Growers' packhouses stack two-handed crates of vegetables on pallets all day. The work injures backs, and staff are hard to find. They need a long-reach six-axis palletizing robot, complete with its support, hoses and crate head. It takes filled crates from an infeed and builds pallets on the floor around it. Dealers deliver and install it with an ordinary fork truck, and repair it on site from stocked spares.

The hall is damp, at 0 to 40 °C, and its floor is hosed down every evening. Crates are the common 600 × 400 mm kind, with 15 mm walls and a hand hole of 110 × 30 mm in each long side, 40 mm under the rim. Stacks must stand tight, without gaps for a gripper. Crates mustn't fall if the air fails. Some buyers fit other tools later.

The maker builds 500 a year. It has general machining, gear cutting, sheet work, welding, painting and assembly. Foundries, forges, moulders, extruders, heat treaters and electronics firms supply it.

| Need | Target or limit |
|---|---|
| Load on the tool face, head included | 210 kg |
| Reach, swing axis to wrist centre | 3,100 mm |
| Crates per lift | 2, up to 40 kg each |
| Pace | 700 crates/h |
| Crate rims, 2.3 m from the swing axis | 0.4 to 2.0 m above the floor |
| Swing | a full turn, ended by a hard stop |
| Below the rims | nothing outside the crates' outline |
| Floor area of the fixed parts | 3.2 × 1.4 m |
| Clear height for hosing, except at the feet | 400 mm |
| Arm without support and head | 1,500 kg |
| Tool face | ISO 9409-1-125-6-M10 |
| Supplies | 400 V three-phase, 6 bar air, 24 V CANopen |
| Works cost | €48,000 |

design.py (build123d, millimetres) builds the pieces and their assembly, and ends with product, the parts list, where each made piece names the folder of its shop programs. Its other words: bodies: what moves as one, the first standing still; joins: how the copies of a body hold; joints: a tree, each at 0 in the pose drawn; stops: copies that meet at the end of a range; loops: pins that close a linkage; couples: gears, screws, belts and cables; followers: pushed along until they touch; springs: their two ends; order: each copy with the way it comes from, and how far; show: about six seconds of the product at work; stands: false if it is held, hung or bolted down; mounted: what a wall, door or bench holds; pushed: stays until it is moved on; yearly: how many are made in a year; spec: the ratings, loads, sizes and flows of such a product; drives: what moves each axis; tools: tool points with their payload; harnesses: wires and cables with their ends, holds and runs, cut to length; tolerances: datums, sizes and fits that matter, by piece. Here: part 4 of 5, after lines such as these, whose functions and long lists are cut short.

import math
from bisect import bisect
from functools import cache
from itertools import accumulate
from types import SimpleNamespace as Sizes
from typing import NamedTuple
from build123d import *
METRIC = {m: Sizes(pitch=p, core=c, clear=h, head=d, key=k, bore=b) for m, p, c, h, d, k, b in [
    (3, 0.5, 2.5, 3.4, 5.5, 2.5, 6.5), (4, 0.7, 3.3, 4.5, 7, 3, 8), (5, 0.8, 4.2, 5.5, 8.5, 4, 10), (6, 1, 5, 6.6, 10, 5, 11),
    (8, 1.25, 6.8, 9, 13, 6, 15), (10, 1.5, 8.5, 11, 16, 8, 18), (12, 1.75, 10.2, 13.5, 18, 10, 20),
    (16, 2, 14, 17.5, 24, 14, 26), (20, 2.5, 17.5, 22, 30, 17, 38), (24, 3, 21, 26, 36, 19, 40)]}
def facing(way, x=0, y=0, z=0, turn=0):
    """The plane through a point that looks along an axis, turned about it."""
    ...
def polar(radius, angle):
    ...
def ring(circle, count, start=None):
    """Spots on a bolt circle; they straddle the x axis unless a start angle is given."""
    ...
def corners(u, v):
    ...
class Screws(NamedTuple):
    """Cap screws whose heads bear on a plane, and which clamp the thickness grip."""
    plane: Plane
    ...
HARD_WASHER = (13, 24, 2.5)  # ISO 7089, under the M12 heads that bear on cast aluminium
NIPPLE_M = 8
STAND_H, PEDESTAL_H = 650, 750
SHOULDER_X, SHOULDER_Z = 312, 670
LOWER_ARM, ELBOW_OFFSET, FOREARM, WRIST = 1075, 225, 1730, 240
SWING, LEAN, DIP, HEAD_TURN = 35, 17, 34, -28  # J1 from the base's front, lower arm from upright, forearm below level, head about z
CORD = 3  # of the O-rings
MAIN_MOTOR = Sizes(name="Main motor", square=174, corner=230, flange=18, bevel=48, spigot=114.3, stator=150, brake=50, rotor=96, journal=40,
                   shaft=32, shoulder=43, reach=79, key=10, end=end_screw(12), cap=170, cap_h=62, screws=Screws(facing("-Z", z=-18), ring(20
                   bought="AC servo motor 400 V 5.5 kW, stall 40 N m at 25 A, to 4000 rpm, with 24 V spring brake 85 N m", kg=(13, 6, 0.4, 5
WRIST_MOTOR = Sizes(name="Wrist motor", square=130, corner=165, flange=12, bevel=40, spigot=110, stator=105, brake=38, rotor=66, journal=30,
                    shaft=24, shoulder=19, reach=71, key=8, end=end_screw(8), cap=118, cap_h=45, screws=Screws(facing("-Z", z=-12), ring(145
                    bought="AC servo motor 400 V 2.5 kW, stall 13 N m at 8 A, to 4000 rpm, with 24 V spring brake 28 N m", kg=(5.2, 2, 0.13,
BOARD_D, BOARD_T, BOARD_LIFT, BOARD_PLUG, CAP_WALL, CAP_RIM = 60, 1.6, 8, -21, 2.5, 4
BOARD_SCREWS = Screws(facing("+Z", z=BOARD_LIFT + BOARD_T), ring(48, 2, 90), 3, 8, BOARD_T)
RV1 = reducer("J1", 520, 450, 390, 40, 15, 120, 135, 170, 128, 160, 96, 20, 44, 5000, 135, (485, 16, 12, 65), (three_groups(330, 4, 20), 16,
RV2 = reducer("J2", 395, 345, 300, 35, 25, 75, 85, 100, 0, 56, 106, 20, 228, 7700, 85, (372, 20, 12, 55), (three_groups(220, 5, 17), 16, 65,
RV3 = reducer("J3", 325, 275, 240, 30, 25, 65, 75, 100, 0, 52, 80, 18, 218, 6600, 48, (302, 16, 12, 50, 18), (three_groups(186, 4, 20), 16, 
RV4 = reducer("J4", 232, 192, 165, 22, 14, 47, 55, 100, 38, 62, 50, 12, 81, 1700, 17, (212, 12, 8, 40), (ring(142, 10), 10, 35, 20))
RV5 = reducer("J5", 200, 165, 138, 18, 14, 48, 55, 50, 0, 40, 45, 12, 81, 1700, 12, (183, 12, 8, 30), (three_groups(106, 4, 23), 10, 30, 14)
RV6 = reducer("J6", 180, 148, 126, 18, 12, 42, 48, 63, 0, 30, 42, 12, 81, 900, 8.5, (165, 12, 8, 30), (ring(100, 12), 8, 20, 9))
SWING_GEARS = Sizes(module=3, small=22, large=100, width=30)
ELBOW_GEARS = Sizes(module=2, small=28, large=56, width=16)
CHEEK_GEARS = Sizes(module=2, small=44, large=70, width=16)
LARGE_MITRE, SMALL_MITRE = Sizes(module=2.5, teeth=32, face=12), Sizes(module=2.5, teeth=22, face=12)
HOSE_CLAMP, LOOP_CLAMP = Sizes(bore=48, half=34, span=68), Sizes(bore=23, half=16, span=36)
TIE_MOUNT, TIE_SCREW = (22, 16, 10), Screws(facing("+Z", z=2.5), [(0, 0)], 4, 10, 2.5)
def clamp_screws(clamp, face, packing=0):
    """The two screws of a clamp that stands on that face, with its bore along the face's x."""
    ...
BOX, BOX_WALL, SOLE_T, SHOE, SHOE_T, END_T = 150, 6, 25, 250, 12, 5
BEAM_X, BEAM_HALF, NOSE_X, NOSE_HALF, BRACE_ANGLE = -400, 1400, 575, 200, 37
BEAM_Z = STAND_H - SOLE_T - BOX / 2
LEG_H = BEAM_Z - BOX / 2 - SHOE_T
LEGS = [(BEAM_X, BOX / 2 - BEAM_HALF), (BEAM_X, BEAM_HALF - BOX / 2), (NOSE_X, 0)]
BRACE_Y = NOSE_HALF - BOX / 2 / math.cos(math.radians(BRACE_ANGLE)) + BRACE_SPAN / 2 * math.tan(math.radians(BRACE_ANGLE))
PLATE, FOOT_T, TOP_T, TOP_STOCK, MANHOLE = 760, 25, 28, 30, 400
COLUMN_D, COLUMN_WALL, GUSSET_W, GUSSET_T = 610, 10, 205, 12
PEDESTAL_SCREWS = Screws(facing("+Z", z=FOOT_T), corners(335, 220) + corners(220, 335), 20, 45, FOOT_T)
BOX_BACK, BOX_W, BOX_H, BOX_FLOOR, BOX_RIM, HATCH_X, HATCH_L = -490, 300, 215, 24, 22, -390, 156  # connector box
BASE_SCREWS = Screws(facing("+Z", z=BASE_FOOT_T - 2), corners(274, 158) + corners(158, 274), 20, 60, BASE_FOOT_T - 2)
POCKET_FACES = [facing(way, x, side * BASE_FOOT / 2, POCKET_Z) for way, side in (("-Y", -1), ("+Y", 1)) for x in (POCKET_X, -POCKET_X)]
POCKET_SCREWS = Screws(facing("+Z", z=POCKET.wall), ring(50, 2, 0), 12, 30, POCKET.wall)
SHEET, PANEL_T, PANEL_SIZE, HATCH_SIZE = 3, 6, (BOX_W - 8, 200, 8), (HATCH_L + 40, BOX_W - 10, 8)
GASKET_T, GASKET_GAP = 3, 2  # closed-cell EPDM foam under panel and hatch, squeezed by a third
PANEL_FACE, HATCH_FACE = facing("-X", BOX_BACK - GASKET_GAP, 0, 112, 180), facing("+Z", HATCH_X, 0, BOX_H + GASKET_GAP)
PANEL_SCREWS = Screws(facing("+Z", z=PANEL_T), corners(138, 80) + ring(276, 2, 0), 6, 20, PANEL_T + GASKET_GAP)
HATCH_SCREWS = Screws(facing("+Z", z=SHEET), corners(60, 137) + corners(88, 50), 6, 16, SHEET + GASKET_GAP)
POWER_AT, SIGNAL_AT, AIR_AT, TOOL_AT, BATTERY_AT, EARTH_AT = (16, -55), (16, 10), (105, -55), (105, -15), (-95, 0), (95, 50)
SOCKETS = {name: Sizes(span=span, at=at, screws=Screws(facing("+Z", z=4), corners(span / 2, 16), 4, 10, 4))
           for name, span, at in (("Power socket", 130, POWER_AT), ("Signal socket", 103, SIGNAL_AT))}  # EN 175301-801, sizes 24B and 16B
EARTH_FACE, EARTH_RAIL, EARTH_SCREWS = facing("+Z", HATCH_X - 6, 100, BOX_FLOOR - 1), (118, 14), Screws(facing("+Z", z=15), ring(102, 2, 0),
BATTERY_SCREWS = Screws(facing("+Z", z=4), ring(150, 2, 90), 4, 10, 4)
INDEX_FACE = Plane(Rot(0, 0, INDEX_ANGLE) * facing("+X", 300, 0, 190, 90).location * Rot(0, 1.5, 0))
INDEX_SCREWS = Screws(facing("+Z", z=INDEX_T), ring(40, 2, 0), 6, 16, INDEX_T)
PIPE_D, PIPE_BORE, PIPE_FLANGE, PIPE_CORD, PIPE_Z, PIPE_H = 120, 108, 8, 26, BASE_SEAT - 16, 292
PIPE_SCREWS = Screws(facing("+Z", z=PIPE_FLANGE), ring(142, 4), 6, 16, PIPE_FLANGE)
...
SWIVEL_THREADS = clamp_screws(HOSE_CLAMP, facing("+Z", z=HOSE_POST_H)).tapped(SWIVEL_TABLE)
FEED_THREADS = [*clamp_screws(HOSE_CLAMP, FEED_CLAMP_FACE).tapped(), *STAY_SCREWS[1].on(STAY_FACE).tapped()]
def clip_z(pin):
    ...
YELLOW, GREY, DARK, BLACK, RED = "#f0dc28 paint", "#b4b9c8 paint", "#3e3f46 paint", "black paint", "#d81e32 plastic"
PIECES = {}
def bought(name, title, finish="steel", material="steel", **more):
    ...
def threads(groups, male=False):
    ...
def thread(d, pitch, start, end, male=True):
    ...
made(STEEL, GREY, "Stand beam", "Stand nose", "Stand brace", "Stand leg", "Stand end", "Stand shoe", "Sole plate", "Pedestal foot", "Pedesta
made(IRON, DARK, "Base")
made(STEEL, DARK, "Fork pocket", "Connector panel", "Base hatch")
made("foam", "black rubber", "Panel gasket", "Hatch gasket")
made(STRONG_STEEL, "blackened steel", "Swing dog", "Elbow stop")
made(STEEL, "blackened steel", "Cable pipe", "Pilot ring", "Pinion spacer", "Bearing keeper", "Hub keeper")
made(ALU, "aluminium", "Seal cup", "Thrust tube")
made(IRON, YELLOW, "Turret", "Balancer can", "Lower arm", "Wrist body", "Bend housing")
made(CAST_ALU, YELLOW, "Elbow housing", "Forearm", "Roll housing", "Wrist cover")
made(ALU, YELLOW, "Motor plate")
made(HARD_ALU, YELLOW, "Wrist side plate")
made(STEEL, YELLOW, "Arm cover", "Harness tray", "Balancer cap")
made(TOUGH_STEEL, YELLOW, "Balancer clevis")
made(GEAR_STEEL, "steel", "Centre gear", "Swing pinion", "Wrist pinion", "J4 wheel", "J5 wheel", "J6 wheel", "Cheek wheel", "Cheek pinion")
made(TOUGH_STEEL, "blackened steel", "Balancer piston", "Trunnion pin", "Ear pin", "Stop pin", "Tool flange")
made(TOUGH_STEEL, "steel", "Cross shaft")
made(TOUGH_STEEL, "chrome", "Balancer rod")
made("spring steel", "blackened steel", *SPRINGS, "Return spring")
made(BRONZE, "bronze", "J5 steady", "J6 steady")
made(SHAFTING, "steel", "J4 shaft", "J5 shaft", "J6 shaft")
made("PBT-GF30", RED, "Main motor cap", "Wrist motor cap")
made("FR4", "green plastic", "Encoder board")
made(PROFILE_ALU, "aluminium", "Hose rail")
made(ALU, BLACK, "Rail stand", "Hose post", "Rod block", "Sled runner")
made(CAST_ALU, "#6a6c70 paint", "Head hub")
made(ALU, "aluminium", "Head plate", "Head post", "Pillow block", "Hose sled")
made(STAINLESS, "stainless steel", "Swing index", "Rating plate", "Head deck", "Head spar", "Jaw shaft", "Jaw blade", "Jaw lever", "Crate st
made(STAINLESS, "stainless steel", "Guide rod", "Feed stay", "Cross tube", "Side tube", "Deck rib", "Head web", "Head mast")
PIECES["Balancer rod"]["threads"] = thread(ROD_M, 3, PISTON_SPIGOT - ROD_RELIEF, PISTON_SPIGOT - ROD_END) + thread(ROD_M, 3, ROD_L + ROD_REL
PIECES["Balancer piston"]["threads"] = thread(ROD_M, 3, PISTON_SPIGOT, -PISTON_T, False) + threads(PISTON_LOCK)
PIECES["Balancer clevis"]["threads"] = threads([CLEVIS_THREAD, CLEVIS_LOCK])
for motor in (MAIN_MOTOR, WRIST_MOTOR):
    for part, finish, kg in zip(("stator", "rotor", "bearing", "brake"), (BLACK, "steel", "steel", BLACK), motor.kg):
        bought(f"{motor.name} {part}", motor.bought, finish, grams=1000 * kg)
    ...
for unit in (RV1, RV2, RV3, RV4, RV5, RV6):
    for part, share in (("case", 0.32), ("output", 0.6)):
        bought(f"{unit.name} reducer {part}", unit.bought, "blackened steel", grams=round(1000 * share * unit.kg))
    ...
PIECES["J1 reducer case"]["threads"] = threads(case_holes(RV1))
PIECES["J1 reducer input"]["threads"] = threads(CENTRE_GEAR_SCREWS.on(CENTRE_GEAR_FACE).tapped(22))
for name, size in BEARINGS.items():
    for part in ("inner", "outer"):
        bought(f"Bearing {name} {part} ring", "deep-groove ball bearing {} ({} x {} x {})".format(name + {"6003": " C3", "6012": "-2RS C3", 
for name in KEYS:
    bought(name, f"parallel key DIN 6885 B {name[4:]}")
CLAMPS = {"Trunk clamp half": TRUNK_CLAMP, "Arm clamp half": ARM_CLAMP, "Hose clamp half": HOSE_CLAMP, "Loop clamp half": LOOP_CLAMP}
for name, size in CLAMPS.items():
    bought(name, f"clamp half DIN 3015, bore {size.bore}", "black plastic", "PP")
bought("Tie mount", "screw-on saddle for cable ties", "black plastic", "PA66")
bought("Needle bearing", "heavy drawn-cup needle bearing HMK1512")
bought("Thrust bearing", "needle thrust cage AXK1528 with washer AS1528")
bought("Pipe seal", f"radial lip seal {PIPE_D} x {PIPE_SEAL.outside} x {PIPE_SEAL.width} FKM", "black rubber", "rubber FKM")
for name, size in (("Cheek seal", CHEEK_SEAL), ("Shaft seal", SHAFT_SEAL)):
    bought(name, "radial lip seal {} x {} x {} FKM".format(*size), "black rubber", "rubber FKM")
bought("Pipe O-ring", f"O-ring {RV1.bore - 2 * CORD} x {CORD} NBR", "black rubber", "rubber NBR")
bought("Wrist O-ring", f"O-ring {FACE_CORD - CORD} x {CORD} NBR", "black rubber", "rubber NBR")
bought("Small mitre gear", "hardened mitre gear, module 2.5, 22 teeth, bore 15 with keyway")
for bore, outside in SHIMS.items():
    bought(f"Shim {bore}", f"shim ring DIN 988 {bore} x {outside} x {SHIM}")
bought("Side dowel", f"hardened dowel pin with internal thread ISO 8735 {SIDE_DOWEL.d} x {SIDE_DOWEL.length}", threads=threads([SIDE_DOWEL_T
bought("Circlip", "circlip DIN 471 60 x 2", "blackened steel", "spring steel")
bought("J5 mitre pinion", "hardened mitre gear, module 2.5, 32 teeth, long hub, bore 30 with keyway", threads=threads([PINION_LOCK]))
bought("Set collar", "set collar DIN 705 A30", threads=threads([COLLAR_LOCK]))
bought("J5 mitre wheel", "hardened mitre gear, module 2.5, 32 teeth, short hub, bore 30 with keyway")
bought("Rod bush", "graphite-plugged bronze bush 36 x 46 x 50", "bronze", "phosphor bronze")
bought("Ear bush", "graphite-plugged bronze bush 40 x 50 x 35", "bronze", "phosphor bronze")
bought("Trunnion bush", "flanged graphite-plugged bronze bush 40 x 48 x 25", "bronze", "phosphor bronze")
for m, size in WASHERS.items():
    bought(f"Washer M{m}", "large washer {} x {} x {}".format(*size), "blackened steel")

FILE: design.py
for name, size in BUMPERS.items():
    bought(name, f"solid polyurethane stop buffer {size.d} x {size.h}, 90 Shore A, with M{size.m} stud", "black rubber", "TPU", threads=thread(size.m, METRIC[size.m].pitch, 0, -size.stud))
bought("Shoulder screw", "shoulder screw ISO 7379 20 x 35, M16", "blackened steel", threads=thread(DOG_SCREW.m, 2, 0, -DOG_SCREW.thread))
bought("Support ring", "support ring DIN 988 S 20 x 28 x 2", "blackened steel")
bought("Earth rail", "protective earth rail with eight screw terminals to 16 mm2", "brass", "brass")
bought("Grease nipple", "grease nipple DIN 71412 M8", "zinc steel", threads=thread(NIPPLE_M, 1.25, 0, -8))
bought("Power socket", "heavy-duty modular bulkhead socket 24B with leading earth, 690 V, 12 poles 40 A and 18 poles 16 A", "grey paint", "aluminium A380", grams=450)
bought("Signal socket", "heavy-duty bulkhead socket 16B, 72 poles, 250 V 10 A", "grey paint", "aluminium A380", grams=300)
bought("Tool socket", "M12 5-pole panel feed-through, M16 x 1.5", "nickel", "brass", grams=40, threads=thread(16, 1.5, 0, -10))
bought("Air inlet", "push-in bulkhead fitting 10 mm, M16 x 1.5", "nickel", "brass", grams=40, threads=thread(16, 1.5, 0, -10))
bought("Panel nut", "lock nut M16 x 1.5", "nickel", "brass", threads=thread(16, 1.5, 0, -5, False))
bought("Crate sensor", "photoelectric sensor M18, 24 V 30 mA", "nickel", "brass", grams=70, threads=thread(SENSOR_D, 1, 0, -20))
bought("Sensor nut", "lock nut M18 x 1", "nickel", "brass", threads=thread(SENSOR_D, 1, 0, -5, False))
bought("Battery case", "battery case with lid, 0.5 A fuse and four D cells, 6 V", "black plastic", "ABS", grams=720)
bought("Junction box", "sloped junction box IP67 with M12 and air feed-throughs", "black plastic", "PA6-GF30", grams=900)
bought("Runner bush", "dry-running plain bearing 16 x 20 x 28", "black plastic", "acetal (POM)")
SWIVEL_BASE = f"swivel base for a hose clamp, {SWIVEL_SWING} degrees each way"
bought("Swivel foot", SWIVEL_BASE, BLACK, "aluminium", grams=90)
bought("Swivel table", SWIVEL_BASE, BLACK, "aluminium", grams=80, threads=threads(SWIVEL_THREADS))
FEED_THROUGH = "rotary feed-through for flange ISO 9409-1-125-6-M10, with one air passage to 10 bar and a slip ring of 6 ways, 60 V 2 A"
bought("Feed core", FEED_THROUGH, "aluminium", "aluminium", grams=4500)
bought("Feed ring", FEED_THROUGH, "#6a6c70 paint", "aluminium", grams=3500, threads=threads(FEED_THREADS))
bought("Air reservoir", "air reservoir 9 l, 11 bar, with foot and inlet check valve", DARK, "aluminium", grams=3500, threads=threads(TANK_SCREWS.tapped()))
bought("Filter regulator", "filter regulator G1/2 with gauge and metal bowl, 0.5 to 10 bar", "#4a2a30 paint", "aluminium", grams=900)
bought("Shut-off valve", "lockable 3/2 shut-off and exhaust valve G1/2", "#b8343c paint", "aluminium", grams=900, threads=threads(SHUT_OFF_SCREWS.tapped()))
bought("Valve terminal", "valve terminal 24 V 12 W with CANopen node, pressure switch and four bistable 5/2 valves with pilot check valves", "#dfe3e8 plastic", "aluminium", grams=3200)
bought("Jaw bush", "flanged dry-running plain bearing ISO 3547 20 x 23 x 21.5", "black plastic", "acetal (POM)")
JAW_CYLINDER = "pneumatic cylinder ISO 15552, bore 50, stroke 25, rod 120 longer, with jaw switch, rear clevis and rod clevis"
bought("Cylinder foot", "swivel flange ISO 15552 MP4, bore 50", "aluminium", "aluminium", grams=150)
bought("Cylinder barrel", JAW_CYLINDER, "#46484c paint", "aluminium", grams=1100)
bought("Cylinder rod", JAW_CYLINDER, "chrome", grams=1050)
for name, size in PINS.items():
    bought(f"{name} pin", f"hardened clevis pin {size.d} x {size.span + 5} with groove", "zinc steel")
    PIECES[f"{name} clip"] = {"bought": f"DIN6799 {size.groove}"}
PIECES.update({"Encoder magnet": {"bought": "MAGNET 6x3"}, "Dowel": {"bought": "ISO2338 10x30"}, "Plate dowel": {"bought": "ISO2338 8x20"}, "Lock nut": {"bought": "ISO7040 M6"},
               "Hard washer": {"bought": "ISO7089 M12", "finish": "blackened steel"}})

# ---------------------------------------------------------------- frames, bodies and order of assembly

STAND = Rot(0, 0, -SWING)
PEDESTAL = STAND * Pos(0, 0, STAND_H)
BASE = PEDESTAL * Pos(0, 0, PEDESTAL_H)
TURRET = Pos(0, 0, STAND_H + PEDESTAL_H)
BALANCER = TURRET * Pos(BALANCER_X, BALANCER_Y, SHOULDER_Z) * Rot(0, 90 - BALANCER_RISE, 0)
ARM = TURRET * Pos(SHOULDER_X, 0, SHOULDER_Z) * Rot(0, LEAN, 0)
ELBOW = ARM * Pos(0, 0, LOWER_ARM) * Rot(0, DIP - LEAN, 0)
TUBE = ELBOW * Pos(0, 0, ELBOW_OFFSET)
ROLL = TUBE * Pos(FOREARM, 0, 0)
BEND = ROLL * Rot(0, 90 - DIP, 0)
FLANGE = Pos((BEND * Pos(WRIST, 0, 0)).position)
HEAD = FLANGE * Rot(0, 0, HEAD_TURN)
TRACK = TUBE * RAIL_FACE.location

PLACES, BODIES, JOINS, JOINTS, COUPLES, LOOPS, DRIVES, MOTORS, HOLDS = {}, {"base": []}, [], [], [], [], [], {}, {}
# All screws get thread locker, which also seals them; the J1 carrier, the motor plate and the wrist cover lie on liquid flange sealant. Neither is drawn
BENCHES = [[]]  # the order of assembly, and the groups that are being built aside


def on(frame, plane):
    return frame * plane.location


def point(frame, x=0, y=0, z=0):
    return [round(v, 3) for v in (frame * Pos(x, y, z)).position]


def way(frame, x=0, y=0, z=1):
    return [round(v, 6) for v in ((frame * Pos(x, y, z)).position - frame.position).normalized()]


def fit(piece, body, *places):
    """Adds copies of a piece to a body, and gives their names."""
    known = PLACES.setdefault(piece, [])
    names = [f"{piece}-{len(known) + k + 1}" for k in range(len(places))]
    known.extend(places)
    BODIES.setdefault(body, []).extend(names)
    return names


def put(names, source=None, travel=100, **how):
    BENCHES[-1].append({"put": names, **({"from": source, "travel": travel} if source else {}), **how})
    return names


def mount(piece, body, place, travel=100, source=(0, 0, 1), join=None, to=()):
    """One copy, which comes along one of its own axes, and is joined to others."""
    [name] = put(fit(piece, body, place), way(place, *source), travel)
    JOINS.extend([name, other, join] for other in to)
    return name


def begin():
    BENCHES.append([])


def finish(name, source, travel):
    steps = BENCHES.pop()
    BENCHES[-1].append({"group": name, "steps": steps})
    put(["@" + name], source, travel)


def put_on_spots(names, face, spots, travel, aside):
    """What sits under an overhang is brought in from so far aside."""
    if not aside:
        return put(names, way(face), travel)
    for name, (u, v) in zip(names, spots):
        outward = way(face, u, 0, 0) if abs(u) > abs(v) else way(face, 0, v, 0)
        put([name], path=[[travel * n for n in way(face)], [aside * n for n in outward]])
    return names


def screw(screws, frame, body, aside=0, deep=0):
    """Screws in a well are brought in from so far above."""
    piece = f"Screw M{screws.m}x{screws.length}"
    PIECES[piece] = {"bought": f"ISO4762 M{screws.m}x{screws.length}", "finish": "blackened steel"}
    face = on(frame, screws.plane)
    return put_on_spots(fit(piece, body, *(face * Pos(*spot) for spot in screws.spots)), face, screws.spots, screws.length + deep + 2, aside)

def screw_on_washers(screws, frame, body, aside=0):
    face = on(frame, screws.plane)
    put_on_spots(fit("Hard washer", body, *(face * Pos(*spot) for spot in screws.spots)), face, screws.spots, 10, aside)
    screw(screws._replace(plane=screws.plane.offset(HARD_WASHER[2])), frame, body, aside)


def draw_up(screws, face, body):
    """A washer and a screw in a shaft's end."""
    mount(f"Washer M{screws.m}", body, face, 15)
    screw(screws, face, body)


def set_screws(holes, length, frame, body, plug=False, deep=0):
    """Set screws whose tips bear on a shaft, or that lie flush and plug their holes."""
    piece, face = f"Set screw M{holes.d}x{length}", on(frame, holes.plane)
    PIECES[piece] = {"bought": f"ISO4026 M{holes.d}x{length}", "finish": "blackened steel"}
    put(fit(piece, body, *(face * Pos(*spot, 0 if plug else length + 1 - holes.depth) for spot in holes.spots)), way(face), holes.depth + deep)


def clipped_pin(name, body, place):
    mount(f"{name} pin", body, place, PINS[name].span + 10)
    mount(f"{name} clip", body, place * Pos(0, 0, clip_z(PINS[name])), 20, (-1, 0, 0))


def dowels(piece, holes, sunk, frame, body, *holders, travel=30):
    for spot in holes.spots:
        mount(piece, body, on(frame, holes.plane) * Pos(*spot, -sunk), travel, join="press", to=holders)


def hinge(name, carrier, body, frame, **more):
    JOINTS.append({"name": name, "type": "hinge", "on": carrier, "moves": body, "at": point(frame), "axis": way(frame), **more})


def couple(follower, driver, ratio, *between, **more):
    COUPLES.append({"follows": follower, "drive": driver, "ratio": ratio, "between": list(between), **more})


def ball_bearing(name, place, inner_body, outer_body, source=(0, 0, 1), travel=60):
    return put(fit(f"Bearing {name} inner ring", inner_body, place) + fit(f"Bearing {name} outer ring", outer_body, place), way(place, *source), travel)


def key(name, body, shaft_place, shaft, end, inward, holder):
    """A key, bedded in retaining compound."""
    return mount(name, body, shaft_place * Pos(shaft / 2, 0, end + inward * KEYS[name][2] / 2), 8, (1, 0, 0), "glue", [holder])


def meshing(pair, angle):
    """How far a pinion is turned, which stands at that angle round its wheel."""
    return angle + 180 + (180 + angle * pair.large) / pair.small


def nipples(groups, frame, body):
    for group in groups:
        face = on(frame, group.plane)
        put(fit("Grease nipple", body, *(face * Pos(*spot) for spot in group.spots)), way(face), 12)


def reducer_on_bench(unit, case_place, case_body, output_place, output_body, input_turn=0):
    """Begins a group with a reducer and its seals; gives the name of its input."""
    name, input_body = unit.name, f"{unit.name} input" if unit in (RV1, RV5, RV6) else "J4 shaft" if unit is RV4 else f"{unit.name} rotor"
    begin()
    _, output, gear, *_ = put(fit(f"{name} reducer case", case_body, case_place) + fit(f"{name} reducer output", output_body, output_place)
                              + fit(f"{name} reducer input", input_body, case_place * Rot(0, 0, input_turn))
                              + fit(f"{name} reducer bearing", case_body, *(case_place * Pos(0, 0, z) for z in race_heights(unit)))
                              + fit(f"{name} lip seal", case_body, case_place * Pos(0, 0, unit.front - 8)))
    put(fit(f"{name} O-ring", case_body, case_place * Pos(0, 0, -unit.back / 2)), in_place="opened")
    couple(input_body, name, -unit.ratio if unit is RV1 or unit is RV3 else unit.ratio, gear, output, unit=True)
    return gear


def servo(axis, motor, face, body, rotor_place=None, pinion=None, pinion_z=0):
    """Builds a motor up with its encoder, cap and pinion, and screws it to that face."""
    place, name, rotor_body = face * Rot(180, 0, 0), motor.name, f"{axis} rotor"
    rotor_place, back = rotor_place or place, on(place, motor_back(motor))
    begin()
    stator, rotor, brake, *_ = put(fit(f"{name} stator", body, place) + fit(f"{name} rotor", rotor_body, rotor_place) + fit(f"{name} brake", body, place)
                                   + fit(f"{name} bearing", body, place * Pos(0, 0, -RACE_W - 4), place * Pos(0, 0, 4 - motor.stator)))
    mount(f"{name} lip seal", body, place, motor.reach + 10, join="press", to=[stator])  # keeps the gears' grease from winding and brake
    put(fit(f"{name} O-ring", body, place * Pos(0, 0, SPIGOT_L / 2)), in_place="opened")
    mount("Encoder magnet", rotor_body, back * Pos(0, 0, 3), 10, join="glue", to=[rotor])  # magnetised across its diameter
    board = mount("Encoder board", body, back * Pos(0, 0, BOARD_LIFT), 20)
    last = screw(BOARD_SCREWS, back, body)[-1]
    mount(f"{name} cap O-ring", body, back * Pos(0, 0, -0.4 * CORD), 40)
    mount(f"{name} cap", body, back, 70)
    screw(cap_screws(motor), back, body)
    gear = None
    if pinion:
        spacers = lambda start, stop: [mount("Pinion spacer", rotor_body, rotor_place * Pos(0, 0, z), 70) for z in range(start, stop, SPACER_L) if motor is WRIST_MOTOR]
        spacers(motor.shoulder, pinion_z)
        gear = mount(pinion, rotor_body, rotor_place * Pos(0, 0, pinion_z), 70)
        spacers(pinion_z + ELBOW_GEARS.width, motor.reach)
        draw_up(motor.end, rotor_place * Pos(0, 0, motor.reach), rotor_body)
    finish(f"{axis} motor", way(face), 120)
    screw(motor.screws, place, body)
    hinge(rotor_body, body, rotor_body, place)
    MOTORS[axis] = Sizes(size=motor, place=place, back=back, stator=stator, rotor=rotor, brake=brake, board=board, board_screw=last)
    return gear


def open_clamp(hold, piece, face, body):
    HOLDS[hold] = Sizes(piece=piece, face=face, body=body, centre=face * Pos(0, 0, CLAMPS[piece].half))
    HOLDS[hold].lower = mount(piece, body, HOLDS[hold].centre, 40)


def tie_mount(hold, face, body):
    HOLDS[hold] = Sizes(face=face, lower=mount("Tie mount", body, face, 20))
    screw(TIE_SCREW, face, body, deep=TIE_MOUNT[2])


def close_clamp(hold, packing=0):
    clamp = HOLDS[hold]
    mount(clamp.piece, clamp.body, clamp.centre * Rot(180, 0, 0), 30, (0, 0, -1))
    screw(clamp_screws(CLAMPS[clamp.piece], Plane.XY.offset(-packing), packing), clamp.face, clamp.body)


def build_stand():
    """Stand and pedestal are MIG welded."""
    shoes, legs = [], []
    for x, y in LEGS:
        shoes.append(mount("Stand shoe", "base", STAND * Pos(x, y, 0)))
        legs.append(mount("Stand leg", "base", STAND * Pos(x, y, SHOE_T + LEG_H / 2), join="weld", to=shoes[-1:]))
    beams = []
    for piece, x, half, under in (("Stand beam", BEAM_X, BEAM_HALF, legs[:2]), ("Stand nose", NOSE_X, NOSE_HALF, legs[2:])):
        beams.append(mount(piece, "base", on(STAND, facing("-Y", x, 0, BEAM_Z)), source=(0, 1, 0), join="weld", to=under))
        for end in (facing("-Y", x, -half, BEAM_Z), facing("+Y", x, half, BEAM_Z)):
            mount("Stand end", "base", on(STAND, end), join="weld", to=beams[-1:])
    braces = [mount("Stand brace", "base", STAND * Pos((BEAM_X + NOSE_X) / 2, side * BRACE_Y, BEAM_Z) * facing("+X", turn=90 - 90 * side).location * Rot(0, -BRACE_ANGLE, 0),
                    200, (0, side, 0), "weld", beams) for side in (1, -1)]
    mount("Sole plate", "base", STAND * Pos(0, 0, STAND_H - SOLE_T), join="weld", to=beams + braces)
    begin()
    foot = mount("Pedestal foot", "base", PEDESTAL)
    column = mount("Pedestal column", "base", PEDESTAL * Pos(0, 0, FOOT_T), join="weld", to=[foot])
    gussets = [mount("Pedestal gusset", "base", on(PEDESTAL * Rot(0, 0, angle), facing("-Y", COLUMN_D / 2, GUSSET_T / 2, FOOT_T)), 300, (1, 0, 0), "weld", [foot, column])
               for angle in range(45, 360, 90)]
    mount("Pedestal top", "base", BASE * Pos(0, 0, -TOP_T), join="weld", to=[column, *gussets])
    finish("pedestal", [0, 0, 1], 100)
    screw(PEDESTAL_SCREWS, PEDESTAL, "base", 150)
    return shoes


PANEL = on(BASE, PANEL_FACE)


def build_base():
    begin()
    mount("Base", "base", BASE)
    mount("Cable pipe", "base", BASE * Pos(0, 0, PIPE_Z), 150)
    screw(PIPE_SCREWS, BASE * Pos(0, 0, PIPE_Z), "base")
    put(fit("Pipe O-ring", "base", BASE * Pos(0, 0, PIPE_Z + PIPE_CORD)), in_place="opened")
    reducer_on_bench(RV1, on(TURRET, J1_FACE), "turret", on(BASE, J1_FACE), "base")
    finish("J1 reducer", [0, 0, 1], 300)
    screw(RV1.out_screws, on(BASE, J1_FACE), "base")
    finish("base", [0, 0, 1], 100)
    screw(BASE_SCREWS, BASE, "base")
    set_screws(BASE_DRAIN[-1], 12, BASE, "base", plug=True)
    for face in POCKET_FACES:
        mount("Fork pocket", "base", on(BASE, face))
        screw(POCKET_SCREWS, on(BASE, face), "base")
    mount("Swing index", "base", on(BASE, INDEX_FACE))
    screw(INDEX_SCREWS, on(BASE, INDEX_FACE), "base")
    pivot = on(BASE, DOG_FACE)
    mount("Support ring", "base", pivot, 10)
    mount("Swing dog", "dog", pivot * Pos(0, 0, DOG_RING[2]) * Rot(0, 0, DOG_THROW), 40)
    mount("Support ring", "base", pivot * Pos(0, 0, DOG_SCREW.shoulder - DOG_RING[2]), 10)
    mount("Shoulder screw", "base", pivot, 60)
    hinge("dog", "base", "dog", pivot * Pos(0, 0, DOG_T / 2), range=[-2 * DOG_THROW, 0], holds_by="load")
    mount("Earth rail", "base", on(BASE, EARTH_FACE), BOX_H)
    screw(EARTH_SCREWS, on(BASE, EARTH_FACE), "base")
    open_clamp("base", "Trunk clamp half", on(BASE, BASE_CLAMP_FACE), "base")
    mount("Panel gasket", "base", PANEL * Pos(0, 0, -GASKET_T), 20)
    begin()
    mount("Connector panel", "base", PANEL)
    for piece, spot, screws in (*((name, size.at, size.screws) for name, size in SOCKETS.items()), ("Battery case", BATTERY_AT, BATTERY_SCREWS)):
        mount(piece, "base", PANEL * Pos(*spot, PANEL_T))
        screw(screws, PANEL * Pos(*spot, PANEL_T), "base")
    for piece, spot in (("Air inlet", AIR_AT), ("Tool socket", TOOL_AT)):
        mount(piece, "base", PANEL * Pos(*spot))
        mount("Panel nut", "base", PANEL * Pos(*spot), 20, (0, 0, -1))
    screw(Screws(facing("-Z", *EARTH_AT), [(0, 0)], 6, 10, 0), PANEL, "base")
    finish("connector panel", way(PANEL), 60)
    screw(PANEL_SCREWS, PANEL, "base")


def build_turret():
    hinge("J1", "base", "turret", TURRET, range=[-185 - SWING, 185 - SWING])  # the controller's limit, 2 degrees short of the dog's
    hinge("J1 input", "turret", "J1 input", on(TURRET, J1_FACE))
    wheel = mount("Centre gear", "J1 input", TURRET * Pos(0, 0, CENTRE_GEAR_Z))
    screw(CENTRE_GEAR_SCREWS, TURRET * Pos(0, 0, CENTRE_GEAR_Z), "J1 input")
    begin()
    turret = mount("Turret", "turret", TURRET)
    mount("Stop pin", "turret", on(TURRET, STOP_PIN_FLOOR), 50)
    screw(STOP_PIN_SCREW, on(TURRET, STOP_PIN_FLOOR), "turret", deep=30)
    finish("turret", [0, 0, 1], 200)
    screw(TURRET_SCREWS, TURRET, "turret")
    mount("Pipe seal", "turret", TURRET * Pos(0, 0, DOME_TOP - PIPE_SEAL.width - 3), 40, join="press", to=[turret])
    face = on(TURRET, J1_MOTOR_FACE)
    pinion = servo("J1", MAIN_MOTOR, face, "turret", Pos(face.position) * Rot(0, 0, meshing(SWING_GEARS, -90)) * Rot(180, 0, 0), "Swing pinion", MAIN_MOTOR.shoulder)
    couple("J1 rotor", "J1 input", -SWING_GEARS.large / SWING_GEARS.small, pinion, wheel)
    nipples(TURRET_PORTS, TURRET, "turret")
    put(fit("Bumper", "turret", *(on(TURRET, face) for face in BUMPER_FACES)), [0, 0, 1], 20)
    for hold, piece, face in zip(("pipe", "deck"), ("Trunk clamp half", "Arm clamp half"), TURRET_CLAMP_FACES):
        open_clamp(hold, piece, on(TURRET, face), "turret")
    tie_mount("turret", on(TURRET, TURRET_TIE_FACE), "turret")


def build_shoulder():
    place = on(TURRET, J2_FACE)
    hinge("J2", "turret", "lower arm", place, range=[-60 - LEAN, 76 - LEAN])
    reducer_on_bench(RV2, place, "turret", on(ARM, ARM_J2), "lower arm", 180)
    finish("J2 reducer", [0, 1, 0], 120)
    screw(RV2.case_screws, place, "turret")
    arm = mount("Lower arm", "lower arm", ARM, 320, (0, 1, 0))
    screw(RV2.out_screws, on(ARM, ARM_J2), "lower arm")
    servo("J2", MAIN_MOTOR, on(TURRET, J2_MOTOR_FACE), "turret")
    mount("Ear bush", "lower arm", on(ARM, facing("+Y", -EAR_R, BALANCER_Y - EAR_BUSH[2] / 2)), 50, join="press", to=[arm])  # the clevis shuts it in
    mount("Arm cover", "lower arm", on(ARM, ARM_COVER_FACE))
    screw(ARM_COVER_SCREWS, on(ARM, ARM_COVER_FACE), "lower arm")
    tray = on(ARM, TRAY_FACE)
    mount("Harness tray", "lower arm", tray, 50)
    screw(TRAY_SCREWS, tray, "lower arm")
    for hold, face in zip(("arm foot", "arm top"), TRAY_CLAMPS):
        open_clamp(hold, "Arm clamp half", on(tray, face), "lower arm")


def build_balancer():
    """The can is greased, and closed in a press against its springs. Piston and clevis are drawn up to 400 N m on the rod's shoulders."""
    piston, ear = BALANCER * Pos(0, 0, PISTON_Z), on(BALANCER, facing("+Y", z=BALANCER_L))
    begin()
    can = mount("Balancer can", "balancer", BALANCER)
    for z in (GUIDE[0] + 2, GUIDE[1] - 2 - ROD_BUSH[2]):
        mount("Rod bush", "balancer", BALANCER * Pos(0, 0, z), 200, join="press", to=[can])
    for face in CAN_BOSSES:
        mount("Trunnion bush", "balancer", on(BALANCER, face), 40, join="press", to=[can])
    for spring in SPRINGS:
        mount(spring, "balancer", piston, 480, (0, 0, -1))
    begin()
    mount("Balancer rod", "balancer rod", piston)
    mount("Balancer piston", "balancer rod", piston, 40, (0, 0, -1))
    set_screws(PISTON_LOCK[1], 12, piston, "balancer rod", deep=PISTON_LOCK[0].depth)
    finish("piston and rod", way(BALANCER, 0, 0, -1), 520)
    mount("Balancer clevis", "balancer rod", BALANCER * Pos(0, 0, BALANCER_L), 60)
    set_screws(CLEVIS_LOCK, 12, BALANCER * Pos(0, 0, BALANCER_L), "balancer rod")
    mount("Balancer cap", "balancer", BALANCER * Pos(0, 0, CAN_BACK), 40, (0, 0, -1))
    screw(CAN_SCREWS, BALANCER * Pos(0, 0, CAN_BACK), "balancer")
    finish("balancer", way(BALANCER, 0, 0, -1), 520)
    for face in POST_FACES:
        mount("Trunnion pin", "turret", on(TURRET, face), 90)
        screw(TRUNNION_SCREWS, on(TURRET, face), "turret")
        nipples(TRUNNION_GREASE[-1:], on(TURRET, face), "turret")
    mount("Ear pin", "balancer rod", ear)  # in fact with the lower arm upright, where the springs pull least
    mount("Washer M16", "balancer rod", ear * Pos(0, 0, -CLEVIS_FLAT - SHEET), 20, (0, 0, -1))
    screw(EAR_PIN_SCREW, ear, "balancer rod")
    nipples(EAR_GREASE[-1:], ear, "balancer rod")
    set_screws(CAN_JACK, 16, BALANCER * Pos(0, 0, CAN_BACK), "balancer", plug=True)
    hinge("balancer", "turret", "balancer", on(BALANCER, facing("+Y")))
    JOINTS.append({"name": "balancer rod", "type": "slide", "on": "balancer", "moves": "balancer rod", "at": point(BALANCER, z=260), "axis": way(BALANCER), "range": [-15, 188]})
    LOOPS.append({"between": ["balancer rod", "lower arm"], "at": point(ear), "axis": [0, 1, 0]})


def build_elbow():
    place = on(ELBOW, J3_FACE)
    hinge("J3", "lower arm", "upper arm", place, range=[end - DIP + LEAN for end in J3_RANGE])  # the controller narrows it by the angle of J2
    begin()
    mount("Elbow housing", "upper arm", ELBOW)
    set_screws(ELBOW_CUTS.tooling[0], 12, ELBOW, "upper arm", plug=True)
    reducer_on_bench(RV3, place, "upper arm", on(ARM, ARM_J3), "lower arm", 180)
    finish("J3 reducer", [0, 1, 0], 160)
    screw(RV3.case_screws, place, "upper arm")
    stop = on(ELBOW, ELBOW_STOP_FACE)
    mount("Elbow stop", "upper arm", stop, 20)
    screw(ELBOW_STOP_SCREWS, stop, "upper arm")
    for face in ELBOW_STOP_ENDS:
        mount("Elbow bumper", "upper arm", on(stop, face), 12)
    mount("Rating plate", "upper arm", on(ELBOW, RATING_FACE), 20)
    screw(RATING_SCREWS, on(ELBOW, RATING_FACE), "upper arm")
    finish("elbow", [0, -1, 0], 100)
    screw(RV3.out_screws, on(ARM, ARM_J3), "lower arm")
    nipples(ELBOW_PORTS, ELBOW, "upper arm")
    servo("J3", MAIN_MOTOR, on(ELBOW, J3_MOTOR_FACE), "upper arm")
    open_clamp("elbow", "Arm clamp half", on(ELBOW, ELBOW_CLAMP_FACE), "upper arm")
    for hold, face in zip(("elbow side", "elbow top"), ELBOW_TIE_FACES):
        tie_mount(hold, on(ELBOW, face), "upper arm")
    mount("Pilot ring", "upper arm", on(TUBE, facing("+X", ELBOW_FRONT)), 30)
    mount("Forearm", "upper arm", TUBE, 60, (1, 0, 0))
    screw_on_washers(ROOT_SCREWS, TUBE, "upper arm", 60)
    mount("Roll housing", "upper arm", on(TUBE, facing("+X", FOREARM_END)))
    screw_on_washers(ROLL_SCREWS, on(TUBE, facing("+X", FOREARM_END)), "upper arm")
    nipples(ROLL_PORTS, on(TUBE, facing("+X", FOREARM_END)), "upper arm")


def steadies(axis, shaft):
    """Heated to 250 C, each slides on from the nearer end, up to a setting gauge."""
    for x, side, travel in zip(STEADY_X, (-1, 1), (STEADY_X[0] - SHAFTS[axis].start, SHAFTS[axis].end - STEADY_X[1])):
        mount(f"{axis} steady", f"{axis} shaft", on(TUBE, facing("+X", x)), travel + 2 * STEADY_L, (0, 0, side), "press", [shaft])

def build_wrist_drives():
    """Three motors behind the elbow turn three concentric shafts."""
    along, ahead, behind = lambda x: on(TUBE, facing("+X", x)), way(TUBE, 1, 0, 0), way(TUBE, -1, 0, 0)
    j4, j5, j6 = SHAFTS.values()
    hinge("J4", "upper arm", "wrist", along(ROLL_END), range=[-360, 360])
    for axis, carrier in (("J4", "upper arm"), ("J5", "wrist"), ("J6", "wrist")):
        hinge(f"{axis} shaft", carrier, f"{axis} shaft", along(GEAR_X[axis]))
    wheels = {}

    begin()
    shaft = mount("J4 shaft", "J4 shaft", along(j4.start))
    key(j4.key, "J4 shaft", along(j4.start), j4.d, *key_ends(j4)[0], shaft)
    begin()
    wheels["J4"] = mount("J4 wheel", "J4 shaft", along(GEAR_X["J4"]), join="press", to=[shaft])
    mount("Hub keeper", "upper arm", on(ELBOW, HUB_FACE), 40, (0, 0, -1))
    hub_inner, _ = ball_bearing("6012", along(GEAR_X["J4"] + J4_SHOULDER), "J4 shaft", "upper arm")
    mount("Circlip", "J4 shaft", along(GEAR_X["J4"] + CIRCLIP.z), 10, join="snap", to=[wheels["J4"]])
    _, rear_outer = ball_bearing("6006", along(GEAR_X["J4"]), "J5 shaft", "J4 shaft", (0, 0, -1))  # the J5 shaft slides in it as the forearm warms
    finish("J4 wheel", behind, 60)
    finish("J4 shaft", behind, 1600)
    screw(HUB_KEEPER.screws, on(ELBOW, HUB_FACE), "upper arm")

    begin()
    cup = mount("Seal cup", "upper arm", along(ROLL_END))
    mount("Shaft seal", "upper arm", along(ROLL_END + CUP_FLOOR - 9), 50, join="press", to=[cup])
    put(fit("J4 O-ring", "upper arm", along(ROLL_END + CUP_CORD)), in_place="opened")
    finish("seal cup", ahead, 80)
    key(j4.key, "J4 shaft", along(j4.start), j4.d, *key_ends(j4)[1], shaft)
    reducer_on_bench(RV4, along(ROLL_END), "upper arm", along(ROLL_END), "wrist")
    finish("J4 reducer", ahead, 80)
    screw(RV4.case_screws, along(ROLL_END), "upper arm")
    mount("Wrist O-ring", "wrist", along(FOREARM + WRIST_BACK - 0.4 * CORD), 20)
    mount("Thrust tube", "wrist", along(FOREARM + WRIST_BACK), 20)

    begin()
    tube = mount("J5 shaft", "J5 shaft", along(j5.start))
    for depth in (NEEDLE_SEAT, NEEDLE_DEPTH):
        mount("Needle bearing", "J5 shaft", along(j5.start + depth - NEEDLE[2]), depth + 10, (0, 0, -1), "press", [tube])
    steadies("J5", tube)
    collar = along(FOREARM + FRONT_BEARING_X - COLLAR[2])
    mount("Set collar", "J5 shaft", collar)
    set_screws(COLLAR_LOCK, 8, collar, "J5 shaft")
    ball_bearing("6406", along(FOREARM + FRONT_BEARING_X), "J5 shaft", "wrist")
    mount("Shim 30", "J5 shaft", along(FOREARM - PINION_BACK - SHIM), 40)
    key(j5.key, "J5 shaft", along(j5.start), j5.d, *key_ends(j5)[1], tube)
    mount("J5 mitre pinion", "J5 shaft", on(ROLL, facing("-X")), 40, (0, 0, -1), "press", [tube])
    set_screws(PINION_LOCK, 6, on(ROLL, facing("-X")), "J5 shaft")
    finish("J5 shaft", ahead, 1650)
    key(j5.key, "J5 shaft", along(j5.start), j5.d, *key_ends(j5)[0], tube)
    wheels["J5"] = mount("J5 wheel", "J5 shaft", along(GEAR_X["J5"]), 60, (0, 0, -1), "press", [tube])  # drawn on by a rod through the tube

    begin()
    shaft = mount("J6 shaft", "J6 shaft", along(j6.start))
    steadies("J6", shaft)
    finish("J6 shaft", ahead, 1850)
    for depth in (NEEDLE_SEAT, NEEDLE[2]):  # a stepped sleeve presses them in over the shaft
        mount("Needle bearing", "J5 shaft", along(j5.end - depth), depth + 30, join="press", to=[tube])
    mount("Thrust bearing", "J6 shaft", along(FOREARM - SMALL_BACK - THRUST[2]), 30)
    key(j6.key, "J6 shaft", along(j6.start), j6.d, *key_ends(j6)[1], shaft)
    mount("Small mitre gear", "J6 shaft", on(ROLL, facing("-X")), 30, (0, 0, -1), "press", [shaft])
    draw_up(WHEEL_SCREW, along(j6.end), "J6 shaft")
    mount("Thrust bearing", "J6 shaft", along(GEAR_X["J6"] + ELBOW_GEARS.width), 30, (0, 0, -1))
    key(j6.key, "J6 shaft", along(GEAR_X["J6"]), j6.d, *key_ends(j6)[0], shaft)
    wheels["J6"] = mount("J6 wheel", "J6 shaft", along(GEAR_X["J6"]), 40, (0, 0, -1), "press", [shaft])
    draw_up(FLOAT_SCREW, on(TUBE, facing("-X", GEAR_X["J6"])), "J6 shaft")  # it sets the shaft's end float to 0.1
    JOINS.extend([ring_, seat, "press"] for ring_, seat in ((hub_inner, wheels["J4"]), (rear_outer, wheels["J4"])))

    plate_place = on(ELBOW, MOTOR_PLATE_FACE)
    dowels("Plate dowel", MOTOR_PLATE_DOWELS, 11, ELBOW, "upper arm", "Elbow housing-1")
    mount("Motor plate", "upper arm", plate_place, 40, (0, 0, -1))
    screw(MOTOR_PLATE_SCREWS, plate_place, "upper arm")
    nipples(MOTOR_PLATE_PORTS, plate_place, "upper arm")
    for axis, face in WRIST_MOTOR_FACES.items():
        rotor = plate_place * Pos(face.origin) * Rot(0, 0, meshing(ELBOW_GEARS, WRIST_MOTOR_ANGLES[axis]))
        pinion = servo(axis, WRIST_MOTOR, on(plate_place, face), "upper arm", rotor, "Wrist pinion", GEAR_X[axis] - MOTOR_PLATE_X)
        couple(f"{axis} rotor", f"{axis} shaft", -ELBOW_GEARS.large / ELBOW_GEARS.small, pinion, wheels[axis])


def cross_shaft(body, carrier, place, mitre_from):
    """A shaft in two bearings, pushed into its mitre gear."""
    hinge(body, carrier, body, place)
    mitre = mount("Small mitre gear", body, place, 130, mitre_from)
    begin()
    shaft = mount("Cross shaft", body, place, join="press", to=[mitre])
    for z, side in zip(CROSS_BEARINGS, (-1, 1)):
        JOINS.append([ball_bearing("6003", place * Pos(0, 0, z), body, carrier, (0, 0, side))[0], shaft, "press"])
    mount("Shim 15", body, place * Pos(0, 0, SMALL_BACK), 20, (0, 0, -1))
    for end in CROSS_KEYS:
        key("Key 5x5x16", body, place, CROSS_D, *end, shaft)
    finish(body, way(place), 130)
    return shaft, mitre


def input_mitre(piece, axis, apex, toe, back, holder):
    """Shim, key and mitre gear on a reducer's input shaft."""
    shaft, body = SHAFTS[axis], f"{axis} input"
    mount(f"Shim {shaft.d}", body, apex * Pos(0, 0, back), 20, (0, 0, -1))
    key(shaft.key, body, apex, shaft.d, toe, 1, holder)
    return mount(piece, body, apex, 30, (0, 0, -1), "press", [holder])


def build_wrist():
    left, right, half_tooth = [0, 1, 0], [0, -1, 0], 180 / SMALL_MITRE.teeth
    cross, lay = on(ROLL, facing("-Y", turn=half_tooth)), on(BEND, facing("-Y", LAY_X))
    bend = 90 - DIP + half_tooth
    lay_turn = (180 - bend * CHEEK_GEARS.large) / CHEEK_GEARS.small
    lay *= Rot(0, 0, lay_turn)
    hinge("J5", "wrist", "bend", on(ROLL, J5_FACE), range=[-125 - 90 + DIP, 125 - 90 + DIP])
    hinge("J6", "bend", "head", on(BEND, J6_FACE), range=[-360 + HEAD_TURN, 360 + HEAD_TURN])
    hinge("J5 input", "wrist", "J5 input", on(ROLL, J5_FACE))
    hinge("J6 input", "bend", "J6 input", on(BEND, J6_FACE))
    begin()
    body = mount("Wrist body", "wrist", ROLL)
    first_shaft, first_mitre = cross_shaft("cross shaft", "wrist", cross, (0, 0, -1))
    gear = reducer_on_bench(RV5, on(ROLL, J5_FACE), "wrist", on(BEND, J5_FACE), "bend", 180 / LARGE_MITRE.teeth)
    j5_mitre = input_mitre("J5 mitre wheel", "J5", on(ROLL, facing("+Y", turn=180 / LARGE_MITRE.teeth)), WHEEL_TOE, WHEEL_BACK, gear)
    finish("J5 reducer", left, 80)
    screw(RV5.case_screws, on(ROLL, J5_FACE), "wrist")
    begin()
    housing = mount("Bend housing", "bend", BEND)
    second_shaft, second_mitre = cross_shaft("lay shaft", "bend", lay, (*polar(1, -lay_turn), 0))
    mount("Cheek seal", "bend", on(BEND, facing("+Y", y=STUB_SHOULDER + 0.5)), 15, join="press", to=[housing])
    finish("bend housing", right, 260)
    inner, _ = ball_bearing("6012", on(ROLL, facing("-Y", y=STUB_SHOULDER)), "wrist", "bend")  # the reducer locates the cheeks, and this bearing's outer ring floats
    JOINS.append([inner, body, "press"])
    side_plate = mount("Wrist side plate", "bend", on(BEND, SIDE_FACE), 30)
    screw(RV5.out_screws, on(BEND, J5_FACE), "bend")
    screw(SIDE_SCREWS, on(BEND, SIDE_FACE), "bend")
    dowels("Side dowel", SIDE_DOWELS, SIDE_DOWEL.sunk, BEND, "bend", housing, side_plate, travel=60)
    for face, carrier in ((on(ROLL, STUB_FACE), "wrist"), (on(BEND, LAY_FACE), "bend")):
        mount("Bearing keeper", carrier, face, 40)
        screw(KEEPER.screws, face, carrier)
    seat = Pos(0, 0, CROSS_END - CHEEK_GEARS.width)
    wheel = mount("Cheek wheel", "cross shaft", cross * seat, 40, join="press", to=[first_shaft])
    pinion = mount("Cheek pinion", "lay shaft", lay * seat, 40, join="press", to=[second_shaft])
    draw_up(WHEEL_SCREW, cross * Pos(0, 0, CROSS_END), "cross shaft")
    draw_up(WHEEL_SCREW, lay * Pos(0, 0, CROSS_END), "lay shaft")
    nipples(WRIST_PORTS, ROLL, "wrist")
    nipples(BEND_PORTS, BEND, "bend")
    mount("Wrist cover", "bend", on(BEND, COVER_FACE), 30)
    screw(COVER_SCREWS, on(BEND, COVER_FACE), "bend")
    nipples([COVER_PORT], on(BEND, COVER_FACE), "bend")
    output = on(HEAD, facing("-Z", z=TOOL_T + RV6.out))
    gear = reducer_on_bench(RV6, on(BEND, J6_FACE), "bend", output, "head", half_tooth - lay_turn)
    j6_mitre = input_mitre("Small mitre gear", "J6", on(BEND, facing("+X", LAY_X, turn=half_tooth - lay_turn)), SMALL_TOE, SMALL_BACK, gear)
    finish("J6 reducer", [0, 0, -1], 80)
    screw(RV6.case_screws, on(BEND, J6_FACE), "bend")
    flange = mount("Tool flange", "head", output * Pos(0, 0, RV6.out), 30)
    screw(RV6.out_screws, output, "head")
    mount("Dowel", "head", on(HEAD, facing("-Z")) * Pos(*TOOL_DOWEL[0], -15), 30, join="press", to=[flange])
    finish("wrist", way(ROLL, 1, 0, 0), 260)
    screw(RV4.out_screws, on(ROLL, WRIST_J4), "wrist", 120)
    # The wrist is a differential: the J5 motor also turns with J4, and the J6 motor with J4 and J5. Each couple and "with" names one axis only
    couple("J5 shaft", "J5 input", 1, "J5 mitre pinion-1", j5_mitre)
    couple("lay shaft", "J6 input", -1, second_mitre, j6_mitre)
    couple("cross shaft", "lay shaft", -CHEEK_GEARS.small / CHEEK_GEARS.large, wheel, pinion)
    couple("J6 shaft", "cross shaft", 1, "Small mitre gear-1", first_mitre)


def build_feed_through():
    down, hub, stay = [0, 0, -1], HEAD * Pos(0, 0, -FEED_H), on(FLANGE, STAY_FACE)
    begin()
    core, _ = put(fit("Feed core", "head", HEAD) + fit("Feed ring", "bend", FLANGE))
    mount("Dowel", "head", on(hub, facing("-Z")) * Pos(*TOOL_DOWEL[0], -15), 30, join="press", to=[core])
    mount("Head hub", "head", hub, 40, down)
    finish("feed-through", down, 40)
    screw(TOOL_SCREWS, on(HEAD, facing("-Z")), "head")
    mount("Feed stay", "bend", stay, 20)
    for screws in STAY_SCREWS:
        screw(screws, stay, "bend")
    open_clamp("wrist", "Hose clamp half", on(FLANGE, FEED_CLAMP_FACE), "bend")


def build_deck_frame(deck):
    along = lambda x, y, z: on(HEAD, facing("+X", x, y, z))
    spars = [mount("Head spar", "head", along(0, y, DECK_Z + DECK_T + SPAR / 2), 60, (0, 1, 0), "weld", [deck]) for y in (SPAR_Y, -SPAR_Y)]
    tubes = []
    for middle in (JAW_X, -JAW_X):
        tubes += [mount("Cross tube", "head", on(HEAD, facing("-Y", middle + side * FRAME_SPAN / 2, 0, CROSS_TUBE_Z)), 60, (0, 1, 0), "weld", [deck, *spars]) for side in (1, -1)]
        for side in (1, -1):
            mount("Side tube", "head", along(middle, side * (DECK_W - FRAME) / 2, SIDE_TUBE_Z), 60, (0, 1, 0), "weld", tubes[-2:])
    for face in WEB_FACES:
        mount("Deck rib", "head", on(HEAD, face) * Pos(0, SIDE_TUBE_Z, -RIB_T), 60, (0, 1, 0), "weld", tubes)


def lock_nuts(face, spots):
    for spot in spots:
        mount("Lock nut", "head", face * Pos(*spot) * Rot(180, 0, 0), 15)


def build_mast():
    mount("Head mast", "head", HEAD, 200, (1, 0, 0))
    screw(MAST_SCREWS, HEAD, "head")
    screw(MAST_FOOT_SCREWS, HEAD, "head", DECK_W, DECK_LIP + 2 * FRAME)
    lock_nuts(on(HEAD, MAST_FOOT_SCREWS.plane.offset(-MAST_FOOT_SCREWS.grip)), MAST_FOOT_SCREWS.spots)
    for piece, face, screws in (("Shut-off valve", SHUT_OFF_FACE, SHUT_OFF_SCREWS), ("Filter regulator", FILTER_FACE, FILTER_SCREWS)):
        mount(piece, "head", on(HEAD, face), 30)
        screw(screws, on(HEAD, face), "head")


def build_head():
    """Deck, frame and jaws are TIG welded."""
    down = (0, 0, -1)
    begin()
    deck = mount("Head deck", "head", HEAD)
    build_deck_frame(deck)
    for middle in (JAW_X, -JAW_X):
        for x, y in corners(CRATE[0] / 2 - CRATE_WALL, STOP_Y):
            mount("Crate stop", "head", HEAD * Pos(middle + x, y, DECK_Z) * Rot(0, 0, 180 * (x < 0)) * facing("-Y", y=STOP_T / 2).location, 30, (0, -1, 0), "weld", [deck])
    put(fit("Head post", "head", *(HEAD * Pos(x, y, DECK_Z + DECK_T) for x, y in POSTS)), [0, 0, 1], 60)
    screw(POST_SCREWS[1], HEAD, "head")
    mount("Crate sensor", "head", HEAD * Pos(SENSOR_X, 0, DECK_Z), 60)
    mount("Sensor nut", "head", HEAD * Pos(SENSOR_X, 0, DECK_Z), 30, down)
    mount("Air reservoir", "head", HEAD, 420)
    screw(TANK_SCREWS, HEAD, "head")
    open_clamp("loop foot", "Loop clamp half", on(HEAD, LOOP_CLAMP_FACES[1]), "head")
    for n, place in enumerate(JAW_PLACES, 1):
        jaw, place = f"jaw {n}", HEAD * place
        begin()
        shaft = mount("Jaw shaft", jaw, place)
        lever = mount("Jaw lever", jaw, on(place, facing("+X", -LEVER_T / 2)), 30, (-1, 0, 0), "weld", [shaft])
        mount("Jaw blade", jaw, place, 40, down, "weld", [shaft, lever])
        for side, inward in ((1, "-X"), (-1, "+X")):
            begin()
            block = mount("Pillow block", "head", place * Pos(side * PILLOW_X, 0, 0))
            mount("Jaw bush", "head", on(place, facing(inward, side * (PILLOW_X - PILLOW_W / 2))), 30, join="press", to=[block])
            finish(f"{jaw} block {inward}", way(place, side, 0, 0), 40)
        finish(jaw, list(down), 60)
        for side in (1, -1):
            screw(PILLOW_SCREWS, place * Pos(side * PILLOW_X, 0, 0), "head")
        hinge(jaw, "head", jaw, on(place, facing("+X")), range=[JAW_OPEN, JAW_SHUT])
    begin()
    mount("Head plate", "head", HEAD)
    for n, face in enumerate(HEAD_TIE_FACES):
        tie_mount(f"head tie {n}", on(HEAD, face), "head")
    for n, top in enumerate(CYLINDER_PLACES, 1):
        barrel, piston, top = f"cylinder {n}", f"piston {n}", HEAD * top
        mount("Cylinder foot", "head", top, 20, down)
        screw(FOOT_SCREWS, top, "head")
        unit = put(fit("Cylinder barrel", barrel, top) + fit("Cylinder rod", piston, top), list(down), 40)
        clipped_pin("Pivot", barrel, on(top, facing("+X")))
        hinge(barrel, "head", barrel, on(top, facing("+X")))
        JOINTS.append({"name": piston, "type": "slide", "on": barrel, "moves": piston, "at": point(top, z=20 - CYLINDER_L), "axis": list(down), "range": [RESERVE - CYLINDER.stroke, RESERVE]})
        DRIVES.append({"joint": f"jaw {n}", "by": unit, "rated": 80, "peak": 90, "speed": 120})
    finish("head plate", [0, 0, 1], 80)
    screw(POST_SCREWS[0], HEAD, "head")
    for n, place in enumerate(JAW_PLACES, 1):
        pin = on(HEAD * place, facing("+X", 0, -LEVER))
        clipped_pin("Clevis", f"piston {n}", pin)
        LOOPS.append({"between": [f"piston {n}", f"jaw {n}"], "at": point(pin), "axis": way(pin)})
    mount("Valve terminal", "head", on(HEAD, VALVE_FACE), 40)
    screw(VALVE_SCREWS, on(HEAD, VALVE_FACE), "head")
    build_mast()
    open_clamp("loop top", "Loop clamp half", on(HEAD, LOOP_CLAMP_FACES[0]), "head")
    finish("head", list(down), 260)
    screw(HUB_SCREWS, HEAD, "head", 100)


def build_hose_package():
    along, ahead = lambda x, spot: on(TRACK, facing("+X", x, *spot)), way(TRACK, 1, 0, 0)
    for face in STAND_FACES:
        mount("Rail stand", "upper arm", on(TUBE, face), 40)
        screw(STAND_SCREWS, on(TUBE, face), "upper arm")
    begin()
    put(fit("Guide rod", "upper arm", *(along(BLOCK_X[0] - BLOCK_L / 2, spot) for spot in GUIDE_RODS)))
    for n, (block, x) in enumerate(zip(BLOCK_X, RUNNER_X), 1):
        mount("Rod block", "upper arm", TRACK * Pos(block, 0, 0), GUIDE_ROD_L, (1, 0, 0))
        begin()
        runner = mount("Sled runner", "hose sled", TRACK * Pos(x, 0, 0))
        for spot in GUIDE_RODS:
            mount("Runner bush", "hose sled", along(x - RUNNER_BUSH[2] / 2, spot), 40, join="press", to=[runner])
        finish(f"runner {n}", ahead, GUIDE_ROD_L)
    put(fit("Return spring", "upper arm", *(along(RUNNER_X[1] + BLOCK_L / 2, spot) for spot in GUIDE_RODS)), ahead, RETURN_SPRING.free)
    mount("Rod block", "upper arm", TRACK * Pos(BLOCK_X[2], 0, 0), 2 * BLOCK_L, (1, 0, 0))
    for x in BLOCK_X:
        for lock in BLOCK_LOCKS:
            set_screws(lock, 6, TRACK * Pos(x, 0, 0), "upper arm")
    mount("Hose rail", "upper arm", TRACK, 60, (0, 0, -1))
    for x in BLOCK_X:
        screw(BLOCK_SCREWS, TRACK * Pos(x, 0, 0), "upper arm")
    finish("hose rail", way(TRACK), 60)
    for x in STAND_X:
        screw(RAIL_SCREWS, TRACK * Pos(x, 0, 0), "upper arm", deep=BLOCK_H)
    mount("Hose sled", "hose sled", TRACK, 40)
    for x in RUNNER_X:
        screw(RUNNER_SCREWS, TRACK * Pos(x, 0, 0), "hose sled")
    mount("Junction box", "hose sled", on(TRACK, on_sled(JUNCTION_X)), 40)
    screw(JUNCTION_SCREWS, on(TRACK, on_sled(JUNCTION_X)), "hose sled")
    for n, x in enumerate(HOSE_X):
        mount("Hose post", "hose sled", on(TRACK, on_sled(x)), 40)
        open_clamp(f"sled {n}", "Hose clamp half", on(TRACK, on_sled(x).offset(HOSE_POST_H)), "hose sled")
    swivel = on(TRACK, SWIVEL_FACE)
    put(fit("Swivel foot", "hose sled", swivel) + fit("Swivel table", "hose swivel", swivel), way(swivel), 40)
    screw(SWIVEL_SCREWS, swivel, "hose sled")
    open_clamp("swivel", "Hose clamp half", swivel * Pos(0, 0, HOSE_POST_H), "hose swivel")
    JOINTS.append({"name": "hose sled", "type": "slide", "on": "upper arm", "moves": "hose sled", "at": point(TRACK, RUNNER_X[0], *GUIDE_RODS[0]), "axis": ahead, "range": [0, SLED_STROKE]})
    hinge("hose swivel", "hose sled", "hose swivel", swivel, range=[-SWIVEL_SWING, SWIVEL_SWING], slack=True)  # it turns freely after the hose


def close_harnesses():
    close_clamp("base")
    BENCHES[-1][-2:] = [{"put": step["put"], "path": [[0, 0, BOX_H - 12], [BOX_W * n for n in way(PANEL)]]} for step in BENCHES[-1][-2:]]  # through the hatch
    for hold in ("pipe", "deck", "arm foot", "arm top", "elbow", "swivel", "wrist", "loop top"):
        close_clamp(hold)
    close_clamp("loop foot", DECK_T)
    BENCHES[-1][-2:] = [{"put": step["put"], "path": [[0, 0, DECK_LIP + 2 * FRAME], [DECK_W * n for n in way(HEAD, -1, 0, 0)]]} for step in BENCHES[-1][-2:]]  # over the frame
    lock_nuts(HOLDS["loop foot"].face * Pos(0, 0, -DECK_T), ring(LOOP_CLAMP.span, 2, 90))
    for n in range(len(HOSE_X)):
        close_clamp(f"sled {n}", HOSE_POST_H)
    for face in (on(HEAD, face) for face in WEB_FACES):
        put(fit("Head web", "head", face, face * Pos(0, 0, WEB_T) * Rot(0, 180, 0)), way(face), 20)
        for screws in WEB_SCREWS:
            screw(screws, face, "head")
    mount("Hatch gasket", "base", on(BASE, HATCH_FACE.offset(-GASKET_T)), 40)
    mount("Base hatch", "base", on(BASE, HATCH_FACE), 40)
    screw(HATCH_SCREWS, on(BASE, HATCH_FACE), "base")


SHOES = build_stand()
build_base()
build_turret()
build_shoulder()
build_elbow()
build_wrist_drives()
build_wrist()
build_feed_through()
build_head()
build_hose_package()
LAST_OPEN = BENCHES[0][-1]["put"][-1]  # the harnesses are laid into the open clamps
close_harnesses()
build_balancer()

# ---------------------------------------------------------------- wiring
# The controller stands in a cabinet of its own, and its emergency stop cuts the six amplifiers and the brakes' supply. From there come:
#   U, V, W      400 V, one amplifier an axis: 25 A (60 peak) on J1 to J3, 8 A (16 peak) on J4 to J6     power socket > single cores > M23 on the stator
#   PE           the socket's leading contact, which also earths the panel                                power socket > earth rail on the base > each M23
#   BK+, BK-     24 V brake outputs, 1.3 A and 0.8 A; a brake shuts without them                          power socket > single cores > the same M23
#   +5V, GND     5 V, 0.1 A an encoder, and SD+, SD-, its RS-485 pair                                     signal socket > encoder cable > M12 > board
#   +6V          four fused D cells on the panel, which keep the turn counts while the 5 V is off         battery case > signal socket > the same cable
#   +24V, 0V     24 V, 1 A, with the field bus, for valves, jaw switches and crate sensor                 tool socket > junction box > slip ring > valve terminal
#   air          6 bar                                                                                    air inlet > junction box > feed-through > reservoir >
#                                                                                                         filter > shut-off > valve terminal > cylinders

ENCODER_CORES = [("+5V", "red", 0.1), ("GND", "black", 0.1), ("SD+", "white", 0.03), ("SD-", "blue", 0.03), ("+6V", "orange", 0.02)]
TOOL_CORES = [("FE", "grey", 0), ("+24V", "red", 1), ("0V", "black", 1), ("CAN_H", "white", 0.05), ("CAN_L", "blue", 0.05)]  # M12 pins 1 to 5 to CiA 303-1
SENSOR_CORES = [("+24V", "1", "1", "brown", 0.05), ("0V", "3", "3", "blue", 0.05), ("OUT", "4", "4", "black", 0.01)]


def end(copy, by, frame, **more):
    """A plug, fitting or terminal that comes out along the frame's z."""
    return {"on": copy, "by": by, "at": point(frame), "out": way(frame), **more}


def clamped(*holds):
    return {hold: {"by": HOLDS[hold].lower, "at": point(HOLDS[hold].centre), "along": way(HOLDS[hold].centre, 1, 0, 0)} for hold in holds}


def tied(hold, bundle):
    return {hold: {"tie": HOLDS[hold].lower, "at": point(HOLDS[hold].face, z=TIE_MOUNT[2] + bundle / 2), "along": way(HOLDS[hold].face, 1, 0, 0)}}


def breakout(frame, at, along):
    return {"at": point(frame, *at), "along": way(frame, *along)}


def cable(kind, start, stop, cores, first_pin=1):
    return {"kind": kind, "from": start, "to": stop, "cores": [[net, str(first_pin + k), str(k + 1), colour, amps] for k, (net, colour, amps) in enumerate(cores)]}


def hose(d, start, stop):
    return {"kind": "black PU hose", "d": d, "from": start, "to": stop}


def tool_lines():
    return [cable("5x0.5 screened robot cable", "tool in", "tool out", TOOL_CORES), hose(10, "air in", "air out")]


def sleeved(*via):
    return {"via": list(via), "cover": "sleeve"}


def braided(*via):
    """Where the harness twists, its cores lie loose in a braid."""
    return {"via": list(via), "cover": "braid"}


def junction_port(side, y):
    return on(on(TRACK, on_sled(JUNCTION_X)), facing("+X" if side > 0 else "-X", side * JUNCTION[1][0], y, HOSE_POST_H + HOSE_CLAMP.half if side > 0 else 18))
